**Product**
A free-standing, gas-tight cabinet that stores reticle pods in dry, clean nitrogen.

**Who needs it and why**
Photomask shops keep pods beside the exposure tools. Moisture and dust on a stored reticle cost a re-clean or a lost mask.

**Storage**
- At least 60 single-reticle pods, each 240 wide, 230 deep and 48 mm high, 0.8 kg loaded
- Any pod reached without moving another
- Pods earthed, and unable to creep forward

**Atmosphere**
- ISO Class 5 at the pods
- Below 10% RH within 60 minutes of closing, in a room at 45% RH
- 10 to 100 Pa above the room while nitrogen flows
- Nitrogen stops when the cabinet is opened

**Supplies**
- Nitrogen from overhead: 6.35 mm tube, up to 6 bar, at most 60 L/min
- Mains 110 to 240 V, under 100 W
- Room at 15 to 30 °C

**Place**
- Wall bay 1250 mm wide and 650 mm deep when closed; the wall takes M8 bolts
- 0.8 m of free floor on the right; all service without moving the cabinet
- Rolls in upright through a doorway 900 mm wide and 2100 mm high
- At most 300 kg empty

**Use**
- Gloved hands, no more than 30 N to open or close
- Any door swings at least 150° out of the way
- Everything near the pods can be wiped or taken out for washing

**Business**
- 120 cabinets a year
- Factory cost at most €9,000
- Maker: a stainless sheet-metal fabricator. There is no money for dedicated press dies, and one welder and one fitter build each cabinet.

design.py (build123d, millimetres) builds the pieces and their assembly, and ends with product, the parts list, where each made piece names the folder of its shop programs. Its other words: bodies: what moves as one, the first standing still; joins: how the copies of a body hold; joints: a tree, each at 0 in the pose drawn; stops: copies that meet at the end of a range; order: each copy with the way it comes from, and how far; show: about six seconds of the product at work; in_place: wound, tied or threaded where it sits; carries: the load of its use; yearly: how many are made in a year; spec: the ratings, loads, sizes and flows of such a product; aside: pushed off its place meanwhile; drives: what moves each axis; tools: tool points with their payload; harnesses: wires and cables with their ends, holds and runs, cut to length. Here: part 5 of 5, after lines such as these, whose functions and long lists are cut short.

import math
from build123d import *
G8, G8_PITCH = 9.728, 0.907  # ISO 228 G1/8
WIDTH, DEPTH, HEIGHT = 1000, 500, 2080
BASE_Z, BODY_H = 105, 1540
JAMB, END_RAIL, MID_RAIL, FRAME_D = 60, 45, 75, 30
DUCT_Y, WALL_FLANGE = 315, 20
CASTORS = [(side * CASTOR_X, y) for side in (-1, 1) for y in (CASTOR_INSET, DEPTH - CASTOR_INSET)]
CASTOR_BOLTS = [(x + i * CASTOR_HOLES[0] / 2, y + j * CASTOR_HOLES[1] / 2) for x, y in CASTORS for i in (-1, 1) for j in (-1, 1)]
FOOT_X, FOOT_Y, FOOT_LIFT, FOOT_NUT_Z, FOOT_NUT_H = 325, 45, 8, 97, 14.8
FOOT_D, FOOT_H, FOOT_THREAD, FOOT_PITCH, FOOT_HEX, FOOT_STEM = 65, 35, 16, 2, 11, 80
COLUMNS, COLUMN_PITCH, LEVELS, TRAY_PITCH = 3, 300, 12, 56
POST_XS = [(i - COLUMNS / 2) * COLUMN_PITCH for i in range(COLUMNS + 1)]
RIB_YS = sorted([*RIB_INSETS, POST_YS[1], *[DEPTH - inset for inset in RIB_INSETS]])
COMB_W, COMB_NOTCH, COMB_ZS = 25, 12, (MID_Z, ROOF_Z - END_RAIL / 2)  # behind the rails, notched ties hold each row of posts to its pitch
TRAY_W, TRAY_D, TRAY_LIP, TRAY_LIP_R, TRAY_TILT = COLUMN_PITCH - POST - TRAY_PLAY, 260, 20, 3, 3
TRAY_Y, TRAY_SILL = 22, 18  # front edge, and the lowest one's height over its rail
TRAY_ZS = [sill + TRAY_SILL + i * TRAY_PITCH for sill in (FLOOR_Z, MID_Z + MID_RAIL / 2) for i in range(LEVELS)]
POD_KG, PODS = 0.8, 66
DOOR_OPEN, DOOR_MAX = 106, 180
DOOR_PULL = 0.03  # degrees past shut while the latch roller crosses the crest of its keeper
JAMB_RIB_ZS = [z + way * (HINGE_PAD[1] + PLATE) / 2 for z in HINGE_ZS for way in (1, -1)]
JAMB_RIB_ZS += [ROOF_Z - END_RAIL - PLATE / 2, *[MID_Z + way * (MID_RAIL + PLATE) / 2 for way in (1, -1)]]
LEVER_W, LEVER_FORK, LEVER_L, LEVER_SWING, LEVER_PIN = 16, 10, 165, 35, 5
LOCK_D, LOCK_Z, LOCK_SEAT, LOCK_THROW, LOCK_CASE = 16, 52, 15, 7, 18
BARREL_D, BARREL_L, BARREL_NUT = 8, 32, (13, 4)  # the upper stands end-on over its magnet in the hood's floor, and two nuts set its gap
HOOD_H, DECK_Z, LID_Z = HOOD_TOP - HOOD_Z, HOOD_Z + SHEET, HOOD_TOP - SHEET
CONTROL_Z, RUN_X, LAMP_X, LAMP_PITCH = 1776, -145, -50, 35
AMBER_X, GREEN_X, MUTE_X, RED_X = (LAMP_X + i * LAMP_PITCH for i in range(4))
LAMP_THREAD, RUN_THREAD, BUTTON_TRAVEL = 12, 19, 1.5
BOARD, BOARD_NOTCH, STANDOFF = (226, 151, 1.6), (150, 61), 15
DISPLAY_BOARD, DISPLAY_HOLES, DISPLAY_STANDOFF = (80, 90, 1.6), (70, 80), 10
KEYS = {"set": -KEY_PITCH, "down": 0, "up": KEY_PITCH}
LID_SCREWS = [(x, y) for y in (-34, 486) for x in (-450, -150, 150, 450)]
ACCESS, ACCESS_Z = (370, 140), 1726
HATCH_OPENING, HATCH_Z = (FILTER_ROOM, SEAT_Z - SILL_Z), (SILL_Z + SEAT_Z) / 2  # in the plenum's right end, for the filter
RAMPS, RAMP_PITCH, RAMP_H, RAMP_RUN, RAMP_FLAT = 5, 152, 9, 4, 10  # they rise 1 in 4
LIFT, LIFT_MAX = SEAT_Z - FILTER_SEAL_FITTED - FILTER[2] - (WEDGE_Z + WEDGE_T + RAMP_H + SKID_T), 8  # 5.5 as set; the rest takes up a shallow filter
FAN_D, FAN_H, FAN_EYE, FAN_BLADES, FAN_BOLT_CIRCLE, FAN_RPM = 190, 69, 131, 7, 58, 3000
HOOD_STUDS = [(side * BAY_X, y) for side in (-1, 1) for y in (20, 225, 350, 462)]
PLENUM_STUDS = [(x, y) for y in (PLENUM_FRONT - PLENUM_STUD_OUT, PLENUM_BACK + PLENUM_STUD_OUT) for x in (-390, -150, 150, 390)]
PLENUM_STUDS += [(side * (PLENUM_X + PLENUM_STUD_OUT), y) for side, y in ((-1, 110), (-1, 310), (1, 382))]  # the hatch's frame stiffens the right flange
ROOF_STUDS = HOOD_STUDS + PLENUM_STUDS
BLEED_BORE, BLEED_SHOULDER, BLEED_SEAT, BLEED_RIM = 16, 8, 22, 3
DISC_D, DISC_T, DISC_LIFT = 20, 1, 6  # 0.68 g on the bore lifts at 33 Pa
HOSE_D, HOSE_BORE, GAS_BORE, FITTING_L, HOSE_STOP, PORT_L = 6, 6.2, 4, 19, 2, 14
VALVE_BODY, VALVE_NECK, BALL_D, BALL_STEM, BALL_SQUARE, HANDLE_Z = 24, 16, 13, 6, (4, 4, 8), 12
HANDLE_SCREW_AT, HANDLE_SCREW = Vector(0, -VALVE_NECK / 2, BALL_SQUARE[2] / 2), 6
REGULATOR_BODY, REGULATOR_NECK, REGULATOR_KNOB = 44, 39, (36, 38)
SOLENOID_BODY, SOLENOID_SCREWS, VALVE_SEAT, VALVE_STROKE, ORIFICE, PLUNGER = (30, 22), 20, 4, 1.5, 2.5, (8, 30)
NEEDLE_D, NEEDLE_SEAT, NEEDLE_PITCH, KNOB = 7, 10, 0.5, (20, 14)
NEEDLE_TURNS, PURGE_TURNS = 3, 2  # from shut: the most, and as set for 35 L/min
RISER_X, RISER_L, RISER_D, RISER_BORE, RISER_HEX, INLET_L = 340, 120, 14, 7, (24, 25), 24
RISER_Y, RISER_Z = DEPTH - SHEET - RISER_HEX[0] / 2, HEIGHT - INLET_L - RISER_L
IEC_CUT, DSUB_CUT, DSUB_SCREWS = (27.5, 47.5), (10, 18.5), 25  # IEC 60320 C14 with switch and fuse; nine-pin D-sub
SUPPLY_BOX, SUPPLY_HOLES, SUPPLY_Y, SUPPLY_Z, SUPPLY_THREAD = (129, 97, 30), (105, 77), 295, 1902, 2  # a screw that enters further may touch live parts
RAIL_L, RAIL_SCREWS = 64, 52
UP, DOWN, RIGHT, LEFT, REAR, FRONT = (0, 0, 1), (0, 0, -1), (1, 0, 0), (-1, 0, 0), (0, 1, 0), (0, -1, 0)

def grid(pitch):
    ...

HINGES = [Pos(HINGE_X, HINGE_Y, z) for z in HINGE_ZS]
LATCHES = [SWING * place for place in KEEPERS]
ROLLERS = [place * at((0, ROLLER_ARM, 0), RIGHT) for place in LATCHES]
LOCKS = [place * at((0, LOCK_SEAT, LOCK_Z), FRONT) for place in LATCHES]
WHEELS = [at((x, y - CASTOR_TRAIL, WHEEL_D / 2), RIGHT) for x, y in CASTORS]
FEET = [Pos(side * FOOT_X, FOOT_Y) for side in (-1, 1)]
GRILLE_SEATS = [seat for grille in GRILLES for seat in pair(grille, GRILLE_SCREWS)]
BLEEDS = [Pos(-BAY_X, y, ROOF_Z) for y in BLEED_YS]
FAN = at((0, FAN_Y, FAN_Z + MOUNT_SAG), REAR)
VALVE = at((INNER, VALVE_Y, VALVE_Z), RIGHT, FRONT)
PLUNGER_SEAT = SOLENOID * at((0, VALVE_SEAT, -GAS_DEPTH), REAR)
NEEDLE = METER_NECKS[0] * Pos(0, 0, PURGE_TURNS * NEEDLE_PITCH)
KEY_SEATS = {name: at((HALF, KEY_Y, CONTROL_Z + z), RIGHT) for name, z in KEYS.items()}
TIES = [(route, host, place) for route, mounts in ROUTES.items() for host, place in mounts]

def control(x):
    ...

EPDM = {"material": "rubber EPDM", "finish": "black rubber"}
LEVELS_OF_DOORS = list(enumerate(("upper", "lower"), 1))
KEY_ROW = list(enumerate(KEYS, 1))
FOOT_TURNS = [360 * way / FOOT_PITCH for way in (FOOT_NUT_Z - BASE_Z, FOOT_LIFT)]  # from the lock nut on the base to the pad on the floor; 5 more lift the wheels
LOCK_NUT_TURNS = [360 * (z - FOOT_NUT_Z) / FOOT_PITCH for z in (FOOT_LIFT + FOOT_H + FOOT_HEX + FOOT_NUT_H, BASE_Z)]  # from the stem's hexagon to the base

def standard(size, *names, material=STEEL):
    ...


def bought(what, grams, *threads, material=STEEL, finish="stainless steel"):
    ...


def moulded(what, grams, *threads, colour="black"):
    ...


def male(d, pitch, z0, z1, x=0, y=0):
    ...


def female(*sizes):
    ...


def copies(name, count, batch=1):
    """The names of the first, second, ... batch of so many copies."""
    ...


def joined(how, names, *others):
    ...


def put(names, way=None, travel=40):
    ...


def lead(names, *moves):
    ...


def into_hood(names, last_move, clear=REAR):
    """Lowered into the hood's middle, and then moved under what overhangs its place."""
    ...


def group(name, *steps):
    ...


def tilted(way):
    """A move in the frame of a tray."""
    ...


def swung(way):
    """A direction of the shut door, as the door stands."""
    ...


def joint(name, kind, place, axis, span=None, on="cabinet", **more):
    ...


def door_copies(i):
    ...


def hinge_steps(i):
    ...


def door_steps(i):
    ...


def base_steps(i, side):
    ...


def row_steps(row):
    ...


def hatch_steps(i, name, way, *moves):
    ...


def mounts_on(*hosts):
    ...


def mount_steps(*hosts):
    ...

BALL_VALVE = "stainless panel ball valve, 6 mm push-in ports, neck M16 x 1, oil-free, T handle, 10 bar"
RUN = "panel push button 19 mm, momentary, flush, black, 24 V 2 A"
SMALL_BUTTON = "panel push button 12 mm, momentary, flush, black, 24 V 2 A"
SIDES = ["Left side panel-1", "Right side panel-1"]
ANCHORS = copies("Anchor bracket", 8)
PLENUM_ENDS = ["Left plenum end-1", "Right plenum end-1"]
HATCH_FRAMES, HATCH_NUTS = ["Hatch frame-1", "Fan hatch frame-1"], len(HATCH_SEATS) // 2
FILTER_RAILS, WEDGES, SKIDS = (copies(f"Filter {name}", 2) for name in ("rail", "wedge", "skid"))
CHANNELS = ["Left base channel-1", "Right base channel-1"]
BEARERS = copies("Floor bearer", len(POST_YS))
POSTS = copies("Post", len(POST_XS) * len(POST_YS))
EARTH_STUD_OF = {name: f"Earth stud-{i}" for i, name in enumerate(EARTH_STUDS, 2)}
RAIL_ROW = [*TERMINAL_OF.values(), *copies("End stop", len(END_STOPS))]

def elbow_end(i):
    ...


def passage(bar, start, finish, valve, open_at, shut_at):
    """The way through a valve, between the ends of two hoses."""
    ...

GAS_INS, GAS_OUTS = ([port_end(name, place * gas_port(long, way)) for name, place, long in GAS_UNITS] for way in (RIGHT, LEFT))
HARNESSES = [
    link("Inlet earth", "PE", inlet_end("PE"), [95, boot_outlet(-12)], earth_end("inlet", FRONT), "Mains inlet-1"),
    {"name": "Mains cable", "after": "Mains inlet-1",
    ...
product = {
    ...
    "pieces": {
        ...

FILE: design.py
        "Regulator": moulded("panel pressure regulator with gauge in its knob, 6 mm push-in ports, oil-free, 10 bar in, 0.2 to 4 bar out", 210, male(REGULATOR_NECK, 1.5, 0, 10), colour="light grey"),
        "Regulator nut": moulded("panel nut M39 x 1.5", 5, female(REGULATOR_NECK, 1.5, 0, 6)),
        "Inlet valve": bought(BALL_VALVE, 140, male(VALVE_NECK, 1, 0, 9)),
        "Inlet valve ball": bought(BALL_VALVE, 16),
        "Inlet valve handle": bought(BALL_VALVE, 14, {"male": False, "d": 4, "pitch": 0.7, "from": list(HANDLE_SCREW_AT), "to": list(HANDLE_SCREW_AT + (0, HANDLE_SCREW, 0))},
                                     material="aluminium", finish="red paint"),
        "Inlet valve nut": bought("panel nut M16 x 1", 6, female(VALVE_NECK, 1, 0, 4)),
        "Inlet fitting": bought("push-in quick coupling G1/8 for 6.35 tube, stainless, 10 bar", 20, male(G8, G8_PITCH, 0, -6)),
        "Mains inlet": moulded("IEC appliance inlet with switch and fuse, C14, 10 A, snap-in, 1.5 mm", 28),
        "Inlet boot": bought("push-on insulating boot for a switched and fused C14 module, side outlet, soft, UL 94 V-0", 11, material="TPE", finish="black rubber"),
        "Boot tie": moulded("cable tie 4.8 x 200, nylon, drawn tight and cut flush", 1.2),
        "Data socket": bought("D-sub panel socket, 9 pins", 8, *[female(3, 0.5, 0, -6, 0, way * DSUB_SCREWS / 2) for way in (-1, 1)], material="zinc", finish="nickel"),
        "Power supply": bought("enclosed power supply 24 V 108 W, 4.5 A, 129 x 97 x 30", 340, *[female(3, 0.5, 0, SUPPLY_THREAD, *p) for p in grid(SUPPLY_HOLES)], material="aluminium", finish="aluminium"),
        "Terminal rail": bought(f"DIN rail 35 x 7.5, {RAIL_L} long", 21, material="mild steel S235", finish="zinc steel"),
        "Terminal": moulded("rail terminal 2.5 mm2 24 A", 7.3, colour="light grey"),
        "Neutral terminal": moulded("rail terminal 2.5 mm2, blue", 7.3, colour="blue"),
        "Earth terminal": moulded("rail earth terminal 2.5 mm2, green-yellow", 10, colour="green"),
        "End stop": moulded("snap-on end stop for a 35 mm rail", 5, colour="grey"),
        "Tie mount": moulded("self-adhesive tie mount 19 x 19, nylon", 0.9, colour="white"),
        "Standoff": bought("nickel-plated standoff M3 x 15, tapped through", 2.5, female(3, 0.5, 0, STANDOFF), material="brass", finish="nickel"),
        "Display standoff": bought("nickel-plated standoff M3 x 10, tapped through", 1.7, female(3, 0.5, 0, DISPLAY_STANDOFF), material="brass", finish="nickel"),
        "LED display": moulded("seven-segment LED display, four digits of 14.2 mm, red, common cathode, 2 V 10 mA a segment", 8, colour="#a01818"),
        "Amber lamp": moulded("panel indicator lamp 12 mm, LED, 24 V DC, amber, tall lens", 8, male(LAMP_THREAD, 1, 0, -22), colour="#e8a848"),
        "Green lamp": moulded("panel indicator lamp 12 mm, LED, 24 V DC, green, lens 16", 6, male(LAMP_THREAD, 1, 0, -22), colour="#10906a"),
        "Red lamp": moulded("panel indicator lamp 12 mm, LED, 24 V DC, red, lens 16", 6, male(LAMP_THREAD, 1, 0, -22), colour="#701420"),
        **dict.fromkeys(("Mute button", "Setting button"), moulded(SMALL_BUTTON, 5, male(LAMP_THREAD, 1, 0, -12))),
        **dict.fromkeys(("Mute button cap", "Setting button cap"), moulded(SMALL_BUTTON, 0.2)),
        "Run button": moulded(RUN, 14, male(RUN_THREAD, 1, 0, -16)),
        "Run button cap": moulded(RUN, 0.6),
        **dict.fromkeys(("Lamp nut", "Setting button nut"), bought("panel nut M12 x 1", 1.7, female(LAMP_THREAD, 1, 0, 2.5), material="brass", finish="nickel")),
        "Run button nut": bought("panel nut M19 x 1", 3.5, female(RUN_THREAD, 1, 0, 3), material="brass", finish="nickel"),
        "Buzzer": moulded("piezo buzzer 30, 24 V 20 mA, 90 dB", 9),
        "Upper door switch": bought("reed switch, threaded stainless barrel M8 x 32, 24 V 0.5 A", 8, male(BARREL_D, 1.25, 0, BARREL_L)),
        **standard("ISO4035 M8", "Upper switch nut"),
        "Lower door switch": moulded("reed switch, flat case 29 x 19 x 7, 24 V 0.5 A", 6),
        "Door magnet": moulded("snap-in actuating magnet 10 x 25 for a reed switch, gap 25", 9, colour="light grey"),
        "Door plug": moulded("snap-in blanking plug 10 for 1.5 mm sheet", 0.5, colour="light grey"),
        "Grommet": bought("quick-fit EPDM grommet, bore 5, for a 10 mm hole in 1.5 mm sheet", 0.6, **EPDM),
    },
    "bodies": {
        "cabinet": ["Floor-1"],
        **{f"{level} door": door_copies(i) for i, level in LEVELS_OF_DOORS},
        **{f"{level} lever": [f"Latch lever-{i}", f"Roller pin-{i}", *copies("Lever bush", 2, i)] for i, level in LEVELS_OF_DOORS},
        **{f"{level} roller": [f"Latch roller-{i}"] for i, level in LEVELS_OF_DOORS},
        **{f"{level} lock": [f"Lock bolt-{i}"] for i, level in LEVELS_OF_DOORS},
        "fan": ["Fan wheel-1"],
        "purge valve": ["Solenoid plunger-1"],
        "purge needle": ["Flowmeter needle-1"],
        "inlet valve": ["Inlet valve ball-1", "Inlet valve handle-1", "Handle set screw-1"],
        "run button": ["Run button cap-1"],
        "mute button": ["Mute button cap-1"],
        **{f"{name} button": [f"Setting button cap-{i}"] for i, name in KEY_ROW},
        **{f"bleed {i}": [f"Bleed disc-{i}"] for i in (1, 2)},
        **{f"foot {i}": [f"Foot stem-{i}", f"Foot pad-{i}"] for i in (1, 2)},
        **{f"lock nut {i}": [f"Foot lock nut-{i}"] for i in (1, 2)},
        **{f"swivel {i}": [f"Castor fork-{i}"] for i in range(1, 5)},
        **{f"wheel {i}": [f"Castor hub-{i}", f"Castor tyre-{i}"] for i in range(1, 5)},
    },
    "joins": [
        # TIG: gas-tight round the gas space, stitched at ribs, bearers and bridges, and polished where it shows
        *joined("weld", SIDES, "Floor-1", "Roof-1", "Back panel-1", "Duct wall-1", "Middle rail-1", "End rail-1", "End rail-2"),
        *joined("weld", ["End rail-2", "Back panel-1", "Duct wall-1", *BEARERS, *CHANNELS, *POSTS], "Floor-1"),
        *joined("weld", ["End rail-1", "Back panel-1", "Duct wall-1", *POSTS, "Pressure tap-1", "Probe socket-1", *copies("Bleed seat", 2)], "Roof-1"),
        *joined("weld", [CHANNELS[0], "Post-1", *copies("Keeper pad", 2), *ANCHORS[0:4:2]], SIDES[0]),
        *joined("weld", [CHANNELS[1], "Post-4", *copies("Hinge pad", 4), *copies("Jamb rib", len(JAMB_RIB_ZS)), *copies("Buffer bracket", 4), *ANCHORS[1:4:2]], SIDES[1]),
        *[join for i in range(1, 5) for join in joined("weld", copies("Jamb rib", 2, i), f"Hinge pad-{i}")],
        *joined("weld", CHANNELS, *BEARERS),
        *[join for i, channel in enumerate(CHANNELS, 1) for join in joined("weld", copies("Channel rib", len(RIB_YS), i), channel)],
        *joined("weld", ["Post-2", "Post-3"], "Middle rail-1", "End rail-1"),
        *[join for row in (1, 2) for join in joined("weld", copies("Post comb", len(COMB_ZS), row), *copies("Post", len(POST_XS), row), *SIDES)],
        *joined("weld", ["Hood floor-1", "Hood back-1", "Lid ledge-1", *ANCHORS[4:6]], "Hood wrap-1"),
        *joined("weld", ["Hood floor-1", "Riser-1", *ANCHORS[6:]], "Hood back-1"),
        *joined("weld", [*PLENUM_ENDS, *HATCH_FRAMES, "Tie bridge-1", "Filter seat-1", FILTER_RAILS[0]], "Plenum wrap-1"),
        *joined("weld", ["Plenum wrap-1", *PLENUM_ENDS, "Filter seat-1", FILTER_RAILS[1]], "Fan wall-1"),
        *joined("weld", ["Hatch frame-1", "Purge socket-1"], PLENUM_ENDS[1]),
        *joined("weld", ["Filter seat-1", *FILTER_RAILS], *PLENUM_ENDS),
        *[join for i in (1, 2) for name in ("Long door rim", "Short door rim", "Leaf nut plate") for join in joined("weld", copies(name, 2, i), f"Door pan-{i}")],
        *[join for i in (1, 2) for join in joined("weld", copies("Long door rim", 2, i), *copies("Short door rim", 2, i))],
        # projection and stud welds
        *[join for i in (1, 2) for join in joined("weld", [*copies("Castor weld nut", 8, i), f"Foot weld nut-{i}"], CHANNELS[i - 1])],
        *joined("weld", copies("Roof stud", len(ROOF_STUDS)), "Roof-1"),
        *[join for i, frame in enumerate(HATCH_FRAMES, 1) for join in joined("weld", copies("Hatch stud", HATCH_NUTS, i), frame)],
        *joined("weld", copies("Panel stud", 2), "Plenum wrap-1"),
        *joined("weld", [*copies("Buzzer stud", 2), *EARTH_STUD_OF.values()], "Hood wrap-1"),
        *joined("weld", copies("Switch stud", 2), "End rail-2"),
        ["Earth stud-1", CHANNELS[1], "weld"],
        # bushes and pins are press fits; a clinch nut holds by the sheet that flows into its groove
        *joined("press", copies("Lid nut", 4), "Lid ledge-1"),
        *joined("press", copies("Lid nut", 4, 2), "Hood back-1"),
        *joined("press", copies("Cover nut", 4), "Hood wrap-1"),
        *joined("press", copies("Grille nut", len(GRILLE_SEATS)), "Duct wall-1"),
        *joined("press", [*copies("Mount nut", 4), *copies("Inlet ring nut", 4)], "Fan wall-1"),
        *joined("press", copies("Rail nut", 2), "Mains panel-1"),
        *[join for i in range(1, 5) for join in joined("press", copies("Hinge bush", 2, i), f"Hinge leaf-{i}")],
        *[join for i in (1, 2) for join in joined("press", copies("Lever bush", 2, i), f"Latch lever-{i}")],
        *[join for i, post in enumerate(POSTS, 1) for join in joined("press", copies("Tray pin", len(TRAY_ZS), i), post)],
        *[[f"{pin}-{i}", f"{hole}-{i}", "press"] for i in (1, 2) for pin, hole in (("Lever pin", "Latch body"), ("Stop pin", "Latch body"), ("Roller pin", "Latch lever"))],
        *[join for i in (1, 2) for join in joined("press", copies("Latch nut", 2, i), f"Door pan-{i}")],
        # each tray hangs on four pins
        *[[f"Tray-{k + 1}", f"Tray pin-{(k % COLUMNS + post) * len(TRAY_ZS) + k // COLUMNS + 1}", "rests"] for k in range(len(TRAY_ZS) * COLUMNS) for post in (0, 1, COLUMNS + 1, COLUMNS + 2)],
        *joined("rests", ["Filter frame-1"], *SKIDS),
        # seals and electrics
        *[[f"{edge} door seal-{i}", f"{edge} door rim-{i}", "glue"] for edge in ("Long", "Short") for i in range(1, 5)],
        *[join for i in (1, 2) for join in joined("glue", copies("Long door seal", 2, i), *copies("Short door seal", 2, i))],
        *[join for i in (1, 2) for join in joined("snap", [f"Door magnet-{i}", f"Door plug-{i}"], f"Door pan-{i}")],
        *joined("snap", RAIL_ROW, "Terminal rail-1"),
        *[[f"Tie mount-{i}", host, "glue"] for i, (_, host, _) in enumerate(TIES, 1)],
        ["Mains inlet-1", "Hood wrap-1", "snap"],
        ["Inlet boot-1", "Mains inlet-1", "press"],
        ["Boot tie-1", "Inlet boot-1", "clamp"],
        *joined("solder", copies("LED display", 2), "Display board-1"),
        *joined("glue", ["Filter pack-1", "Filter gasket-1"], "Filter frame-1"),
    ],
    "joints": [
        # The lever need be up only while its roller passes the keeper
        *[joint(f"{level} door", "hinge", HINGES[2 * i - 1], UP, [-DOOR_OPEN - DOOR_PULL, DOOR_MAX - DOOR_OPEN], after={f"{level} lever": LEVER_SWING}) for i, level in LEVELS_OF_DOORS],
        # Let go, the lever falls to its stop; on a shut door the seal holds it there, past centre
        *[joint(f"{level} lever", "hinge", LATCHES[i - 1], swung(LEFT), [0, LEVER_SWING], on=f"{level} door", holds_by="hand") for i, level in LEVELS_OF_DOORS],
        *[joint(f"{level} roller", "hinge", ROLLERS[i - 1], swung(LEFT), on=f"{level} lever") for i, level in LEVELS_OF_DOORS],
        # The key that throws the bolt, and the springs that return plunger and buttons, belong to their bought units
        *[joint(f"{level} lock", "slide", LOCKS[i - 1], DOWN, [0, LOCK_THROW], on=f"{level} door", holds_by=[f"Lock case-{i}", f"Lock bolt-{i}"]) for i, level in LEVELS_OF_DOORS],
        joint("fan", "hinge", FAN, REAR),
        joint("purge valve", "slide", PLUNGER_SEAT, UP, [0, VALVE_STROKE]),
        joint("purge needle", "screw", NEEDLE, RIGHT, [-360 * PURGE_TURNS, 360 * (NEEDLE_TURNS - PURGE_TURNS)], pitch=NEEDLE_PITCH, holds_by=["Flowmeter-1", "Flowmeter needle-1"]),
        joint("inlet valve", "hinge", VALVE, LEFT, [0, 90], holds_by=["Inlet valve-1", "Inlet valve ball-1"]),
        joint("run button", "slide", control(RUN_X), REAR, [0, BUTTON_TRAVEL]),
        joint("mute button", "slide", control(MUTE_X), REAR, [0, BUTTON_TRAVEL]),
        *[joint(f"{name} button", "slide", place, LEFT, [0, BUTTON_TRAVEL]) for name, place in KEY_SEATS.items()],
        *[joint(f"bleed {i}", "slide", place * Pos(0, 0, BLEED_SEAT), UP, [0, DISC_LIFT], holds_by="load") for i, place in enumerate(BLEEDS, 1)],
        *[joint(f"foot {i}", "screw", place * Pos(0, 0, BASE_Z), DOWN, FOOT_TURNS, pitch=FOOT_PITCH) for i, place in enumerate(FEET, 1)],
        *[joint(f"lock nut {i}", "screw", place * Pos(0, 0, FOOT_NUT_Z), UP, LOCK_NUT_TURNS, on=f"foot {i}", pitch=FOOT_PITCH) for i, place in enumerate(FEET, 1)],
        *[joint(f"swivel {i}", "hinge", Pos(*p, BASE_Z), UP) for i, p in enumerate(CASTORS, 1)],
        *[joint(f"wheel {i}", "hinge", place, RIGHT, on=f"swivel {i}") for i, place in enumerate(WHEELS, 1)],
    ],
    "stops": [
        *[{"joint": f"{level} door", "at": DOOR_MAX - DOOR_OPEN, "between": [f"Door pan-{i}", f"Door buffer-{2 * i}"]} for i, level in LEVELS_OF_DOORS],
        # A shut door has no hard stop: the latch holds it against its seal, which is drawn free and is squeezed from 16 to 12
        *[{"joint": f"{level} door", "at": -DOOR_OPEN - DOOR_PULL, "between": [f"Short door seal-{2 * i - 1}", SIDES[0]]} for i, level in LEVELS_OF_DOORS],
        *[{"joint": f"{level} lever", "at": 0, "between": [f"Latch lever-{i}", f"Latch body-{i}"]} for i, level in LEVELS_OF_DOORS],
        *[{"joint": f"{level} lever", "at": LEVER_SWING, "between": [f"Latch lever-{i}", f"Stop pin-{i}"]} for i, level in LEVELS_OF_DOORS],
        *[{"joint": f"foot {i}", "at": FOOT_TURNS[0], "between": [f"Foot lock nut-{i}", channel]} for i, channel in enumerate(CHANNELS, 1)],
        *[{"joint": f"lock nut {i}", "at": LOCK_NUT_TURNS[1], "between": [f"Foot lock nut-{i}", channel]} for i, channel in enumerate(CHANNELS, 1)],
    ],
    "drives": [
        {"joint": "fan", "by": ["Fan motor-1", "Fan wheel-1"], "rated": 0.14, "peak": 0.25, "speed": FAN_RPM * 6, "brake": False},
        {"joint": "purge valve", "by": ["Solenoid valve-1", "Solenoid plunger-1"], "rated": 8, "peak": 12, "speed": 100, "brake": False},
    ],
    "tools": [{"on": f"Tray-{level * COLUMNS + 2}", "at": [0, TRAY_Y + TRAY_D / 2, TRAY_ZS[level]], "payload_kg": POD_KG} for level in (LEVELS // 2, LEVELS + LEVELS // 2)],
    "order": [
        # the shell; the posts, of polished tube, are pinned singly, stood on the floor's marks, clamped into their combs and welded while the chamber is empty
        group("left side", put(SIDES[0]), put(copies("Keeper pad", 2), REAR, DEPTH)),
        group("right side", put(SIDES[1]), put(copies("Hinge pad", 4), REAR, DEPTH), put(copies("Jamb rib", len(JAMB_RIB_ZS)), REAR, DEPTH), put(copies("Buffer bracket", 4), RIGHT)),
        group("sill", put("End rail-2"), put(copies("Switch stud", 2), REAR)),
        group("roof", put("Roof-1"), put(copies("Roof stud", len(ROOF_STUDS)), UP), put(["Pressure tap-1", "Probe socket-1", *copies("Bleed seat", 2)], UP)),
        group("duct wall", put("Duct wall-1"), put(copies("Grille nut", len(GRILLE_SEATS)), REAR)),
        put("Floor-1"), *base_steps(1, "Left"), *base_steps(2, "Right"), put(BEARERS, DOWN, 60), put("Earth stud-1", LEFT),
        put("@left side", LEFT, 2 * JAMB), put("@right side", RIGHT, 2 * JAMB), put("@sill", FRONT), put(["Middle rail-1", "End rail-1"], FRONT),
        *row_steps(1), *row_steps(2), put("@duct wall", REAR, 200), put("@roof", UP, 100), put("Back panel-1", REAR),
        put(ANCHORS[0:4:2], LEFT), put(ANCHORS[1:4:2], RIGHT),
        # running gear and door fittings
        *[put([f"Castor {part}-{i}" for part in ("plate", "fork", "hub", "tyre")], DOWN) for i in range(1, 5)],
        *[put(copies(name, len(CASTOR_BOLTS)), DOWN, 110) for name in ("Castor washer", "Castor bolt")],
        *[step for i in (1, 2) for step in (group(f"foot {i}", put([f"Foot stem-{i}", f"Foot pad-{i}"]), put(f"Foot lock nut-{i}", UP, 60)), put(f"@foot {i}", DOWN))],
        put("Earth chain-1", LEFT), put("Earth washer-1", LEFT), put("Earth nut-1", LEFT),
        *[lead(names, (0, 12, 0), (0, 0, -50)) for names in (copies("Switch spacer", 2), ["Lower door switch-1"], copies("Switch nut", 2))],
        put(copies("Door buffer", 4), FRONT), put(copies("Buffer nut", 4), REAR),
        *mount_steps("Floor-1", *BEARERS, "Back panel-1"),
        *[step for i in range(1, 5) for step in hinge_steps(i)], put(copies("Keeper", 2), FRONT), put(copies("Keeper screw", 8), FRONT, 70),
        # the hood and its controls
        group("ledge", put("Lid ledge-1"), put(copies("Lid nut", 4), DOWN)),
        group("hood back", put("Hood back-1"), put(copies("Lid nut", 4, 2), DOWN), put(ANCHORS[6:], UP), put("Riser-1", DOWN, HOOD_H + RISER_L)),
        group("controller", put("Controller board-1"), put(copies("Board screw", 2, 3), REAR), put(copies("Standoff", 2, 3), FRONT)),
        group("upper switch", put("Upper door switch-1"), put("Upper switch nut-1", DOWN)),
        group("display", put("Display board-1"), put(copies("LED display", 2), RIGHT)),

        group("hood", put("Hood wrap-1"), put(copies("Cover nut", 4), LEFT), put(copies("Buzzer stud", 2), REAR), put([*EARTH_STUD_OF.values()], LEFT), put("@ledge", UP),
              put("Hood floor-1", DOWN), put("@hood back", REAR),
              put(ANCHORS[4], LEFT), put(ANCHORS[5], RIGHT), put("Grommet-1", DOWN), put("Buzzer-1", REAR), put(copies("Buzzer nut", 2), REAR),
              into_hood(["@upper switch"], (0, 0, 20)), put("Upper switch nut-2", DOWN),
              put(["Amber lamp-1", "Green lamp-1", "Red lamp-1"], FRONT), put(["Mute button-1", "Mute button cap-1"], FRONT), put(["Run button-1", "Run button cap-1"], FRONT),
              put([*copies("Lamp nut", 4), "Run button nut-1"], REAR), put(copies("Face screw", 4), FRONT), put(copies("Standoff", 4), REAR),
              *mount_steps("Hood back-1", "Hood wrap-1"), *[into_hood([name for name, _ in mounts_on(host)], (0, 0, z)) for host, z in (("Hood floor-1", 10), ("Lid ledge-1", -10))],
              put("@controller", REAR), put(copies("Board screw", 4), REAR),
              *[put([f"Setting button-{i}", f"Setting button cap-{i}"], RIGHT) for i, _ in KEY_ROW], into_hood(copies("Setting button nut", len(KEYS)), (-40, 0, 0)),
              put(copies("Lens screw", 4), RIGHT), put("Display lens-1", LEFT), put(copies("Display standoff", 4), LEFT), put("@display", LEFT), put(copies("Display screw", 4), LEFT),
              into_hood(["Data socket-1"], (-40, 0, 0)), put(copies("Data socket screw", 2), RIGHT), *[put(copies(f"Earth {name}", 2), LEFT) for name in ("spacer", "base nut", "base washer")],
              put("Mains inlet-1", RIGHT), put("Inlet boot-1", LEFT), {**put("Boot tie-1"), "in_place": "tied"},
              put(copies("Earth washer", 3)[1:], LEFT), put(copies("Earth nut", 3)[1:], LEFT),
              put("Inlet fitting-1", UP), into_hood(["Hose fitting-1"], (0, 0, -20), FRONT), put(["Inlet valve-1", "Inlet valve ball-1"], LEFT), put("Inlet valve nut-1", RIGHT),
              put("Inlet valve handle-1", RIGHT), put("Handle set screw-1", UP),
              put("Regulator-1", LEFT, 60), put("Regulator nut-1", RIGHT, 60), put(["Solenoid valve-1", "Solenoid plunger-1"], LEFT), put(copies("Solenoid screw", 2), RIGHT),
              put(["Flowmeter-1", "Flowmeter needle-1"], RIGHT), put(copies("Flowmeter nut", 2), LEFT), put(copies("Hose elbow", 2), LEFT)),
        put("Roof gasket-1", UP), put(copies("Roof spacer", len(ROOF_STUDS)), UP), put("@hood", UP),
        *[into_hood(copies("Hood nut", len(HOOD_STUDS) // 2, i), (0, 0, 16), way) for i, way in ((1, RIGHT), (2, LEFT))],
        put(copies("Bleed disc", 2), UP), put(copies("Bleed cap", 2), UP), put("Hose fitting-2", UP), put("Wide sealing ring-1", UP), put("Humidity probe-1", UP, 150),
        # the plenum stays in place; fan and filter go in by its hatches, and the controls are reached over its step
        group("fan wall", put("Fan wall-1"), put([*copies("Mount nut", 4), *copies("Inlet ring nut", 4)], REAR)),
        group("fan", put("Fan bracket-1"), put(["Fan motor-1", "Fan wheel-1"], REAR, 80), put(copies("Fan washer", 4), FRONT), put(copies("Fan screw", 4), FRONT)),
        *[group(f"frame {i}", put(HATCH_FRAMES[i - 1]), put(copies("Hatch stud", HATCH_NUTS, i), way)) for i, way in ((1, RIGHT), (2, UP))],
        group("plenum", put("Plenum wrap-1"), put(copies("Panel stud", 2), UP), put("Tie bridge-1", REAR),
              *[lead([name], (0, 10, 0), (0, 0, -HOOD_H)) for name in ("Filter seat-1", "@fan wall")],
              put(PLENUM_ENDS[0], LEFT), put(PLENUM_ENDS[1], RIGHT), put(FILTER_RAILS, DOWN), put("Purge socket-1", RIGHT), put("@frame 1", RIGHT), put("@frame 2", UP),
              *[lead(names, (0, -30, 0), (0, 0, 240))
                for names in (["Inlet ring-1"], copies("Inlet ring screw", 4), copies("Rubber mount", 4), ["@fan"], copies("Mount washer", 4), copies("Mount screw", 4))],
              *mount_steps("Plenum wrap-1", PLENUM_ENDS[1]), put(copies("Port sealing ring", 2), FRONT), put(["Fan cable gland-1", "Pressure transmitter-1"], FRONT), put(copies("Port nut", 2), REAR)),
        put("Plenum gasket-1", UP, 400), put(copies("Plenum spacer", len(PLENUM_STUDS)), UP), put("@plenum", UP, 440), put(copies("Plenum nut", len(PLENUM_STUDS)), UP),
        lead(["Hose elbow-3"], (10, 0, 0), (0, 0, 80)), *hatch_steps(2, "Fan hatch", UP, (0, 0, 40)),
        # the wedges lie at the far end of their travel while the filter slides in, and their screws then draw them home
        *[lead(names, (0, 0, 30), (WIDTH, 0, 0)) for names in (WEDGES, SKIDS)],
        {**lead(["Filter frame-1", "Filter pack-1", "Filter gasket-1"], (0, 0, -LIFT), (WIDTH, 0, 0)),
         "aside": {**dict.fromkeys(WEDGES, [-LIFT * RAMP_RUN, 0, 0]), **dict.fromkeys(SKIDS, [0, 0, -LIFT])}},
        put(copies("Wedge washer", 2), RIGHT), put(copies("Wedge screw", 2), RIGHT, 60),
        *hatch_steps(1, "Hatch", RIGHT, (15, 0, 0), (0, 0, ACCESS_Z - HATCH_Z + 2), (100, 0, 0)),
        # mains panel and covers
        group("mains", put("Mains panel-1"), put(copies("Rail nut", 2), DOWN), put("Power supply-1", LEFT, 80), put(copies("Supply washer", 4), RIGHT), put(copies("Supply screw", 4), RIGHT),
              put("Terminal rail-1", UP, 130), put(copies("Rail screw", 2), UP, 130), *[put(name, UP, 130) for name in RAIL_ROW]),
        put("@mains", UP, 200), put(copies("Panel nut", 2), UP),
        put("Lid-1", UP, 130), put(copies("Lid screw", len(LID_SCREWS)), UP), put("Service cover-1", RIGHT), put(copies("Cover screw", 4), RIGHT),
        # grilles, trays and doors
        lead(copies("Return grille", COLUMNS), (0, 0, 2), (0, -DEPTH, 0)), put(copies("Grille screw", len(GRILLE_SEATS)), FRONT, DEPTH),
        *[lead(copies("Tray", COLUMNS, level + 1), tilted((0, 0, TRAY_LIP)), tilted((0, -DUCT_Y, 0))) for level in range(len(TRAY_ZS))],
        *door_steps(2), *door_steps(1),
    ],
    "harnesses": HARNESSES,
    "show": [
        {"move": {"upper lever": LEVER_SWING, "lower lever": LEVER_SWING}, "seconds": 0.4},
        {"move": {"upper door": -DOOR_OPEN - DOOR_PULL, "lower door": -DOOR_OPEN - DOOR_PULL}, "seconds": 1.6},
        {"move": {"upper lever": 0, "lower lever": 0}, "seconds": 0.4},
        {"move": {"run button": BUTTON_TRAVEL}, "seconds": 0.2},
        {"move": {"run button": 0, "purge valve": VALVE_STROKE, "bleed 1": 2, "bleed 2": 2}, "light": True, "seconds": 0.3},
        {"move": {"fan": 1800}, "seconds": 1.2, "steady": True},
        {"move": {"purge valve": 0, "bleed 1": 0, "bleed 2": 0, "upper lever": LEVER_SWING, "lower lever": LEVER_SWING}, "seconds": 0.4},
        {"move": {"upper door": 0, "lower door": 0}, "seconds": 1.6},
        {"move": {"upper lever": 0, "lower lever": 0}, "seconds": 0.3},
    ],
    "carries": [{"on": copies("Tray", len(TRAY_ZS) * COLUMNS), "newtons": round(PODS * POD_KG * 9.81)}],
    "spec": {
        "size": [None, None, HEIGHT],
        "grams": 215000,
        "volts": 230, "watts": 80, "bar": 6, "range_c": [15, 30], "meets": ["N2"],  # it takes 110 to 240 V; the watts include the fan
        "wetted": ["Riser-1", "Purge socket-1", "Pressure tap-1"],
        "mates": [["Riser-1", "G1/8"], ["Purge socket-1", "G1/8"], ["Pressure tap-1", "G1/8"], ["Probe socket-1", "M20x1.5"], ["Inlet fitting-1", "quick coupling 6.35", [RISER_X, RISER_Y, HEIGHT], UP]],
        "loads": [{"in": "Riser-1", "bar": 6}, {"joint": "upper lever", "newtons": 50}, {"joint": "lower lever", "newtons": 50}],
        # Hoses join these passages in turn; from the last the gas goes on by fan, filter and chamber to the bleed valves
        "flows": [{"of": "nitrogen", "bar": 6, "in": [RISER_X, RISER_Y, HEIGHT - 5], "out": [RISER_X, RISER_Y, RISER_Z - FITTING_L + 5]},
                  passage(6, GAS_INS[0], GAS_OUTS[0], "inlet valve", 0, 90),
                  passage(2, GAS_INS[2], GAS_OUTS[2], "purge valve", VALVE_STROKE, 0),
                  passage(2, elbow_end(1), elbow_end(2), "purge needle", 360 * (NEEDLE_TURNS - PURGE_TURNS), -360 * PURGE_TURNS)],
    },
}
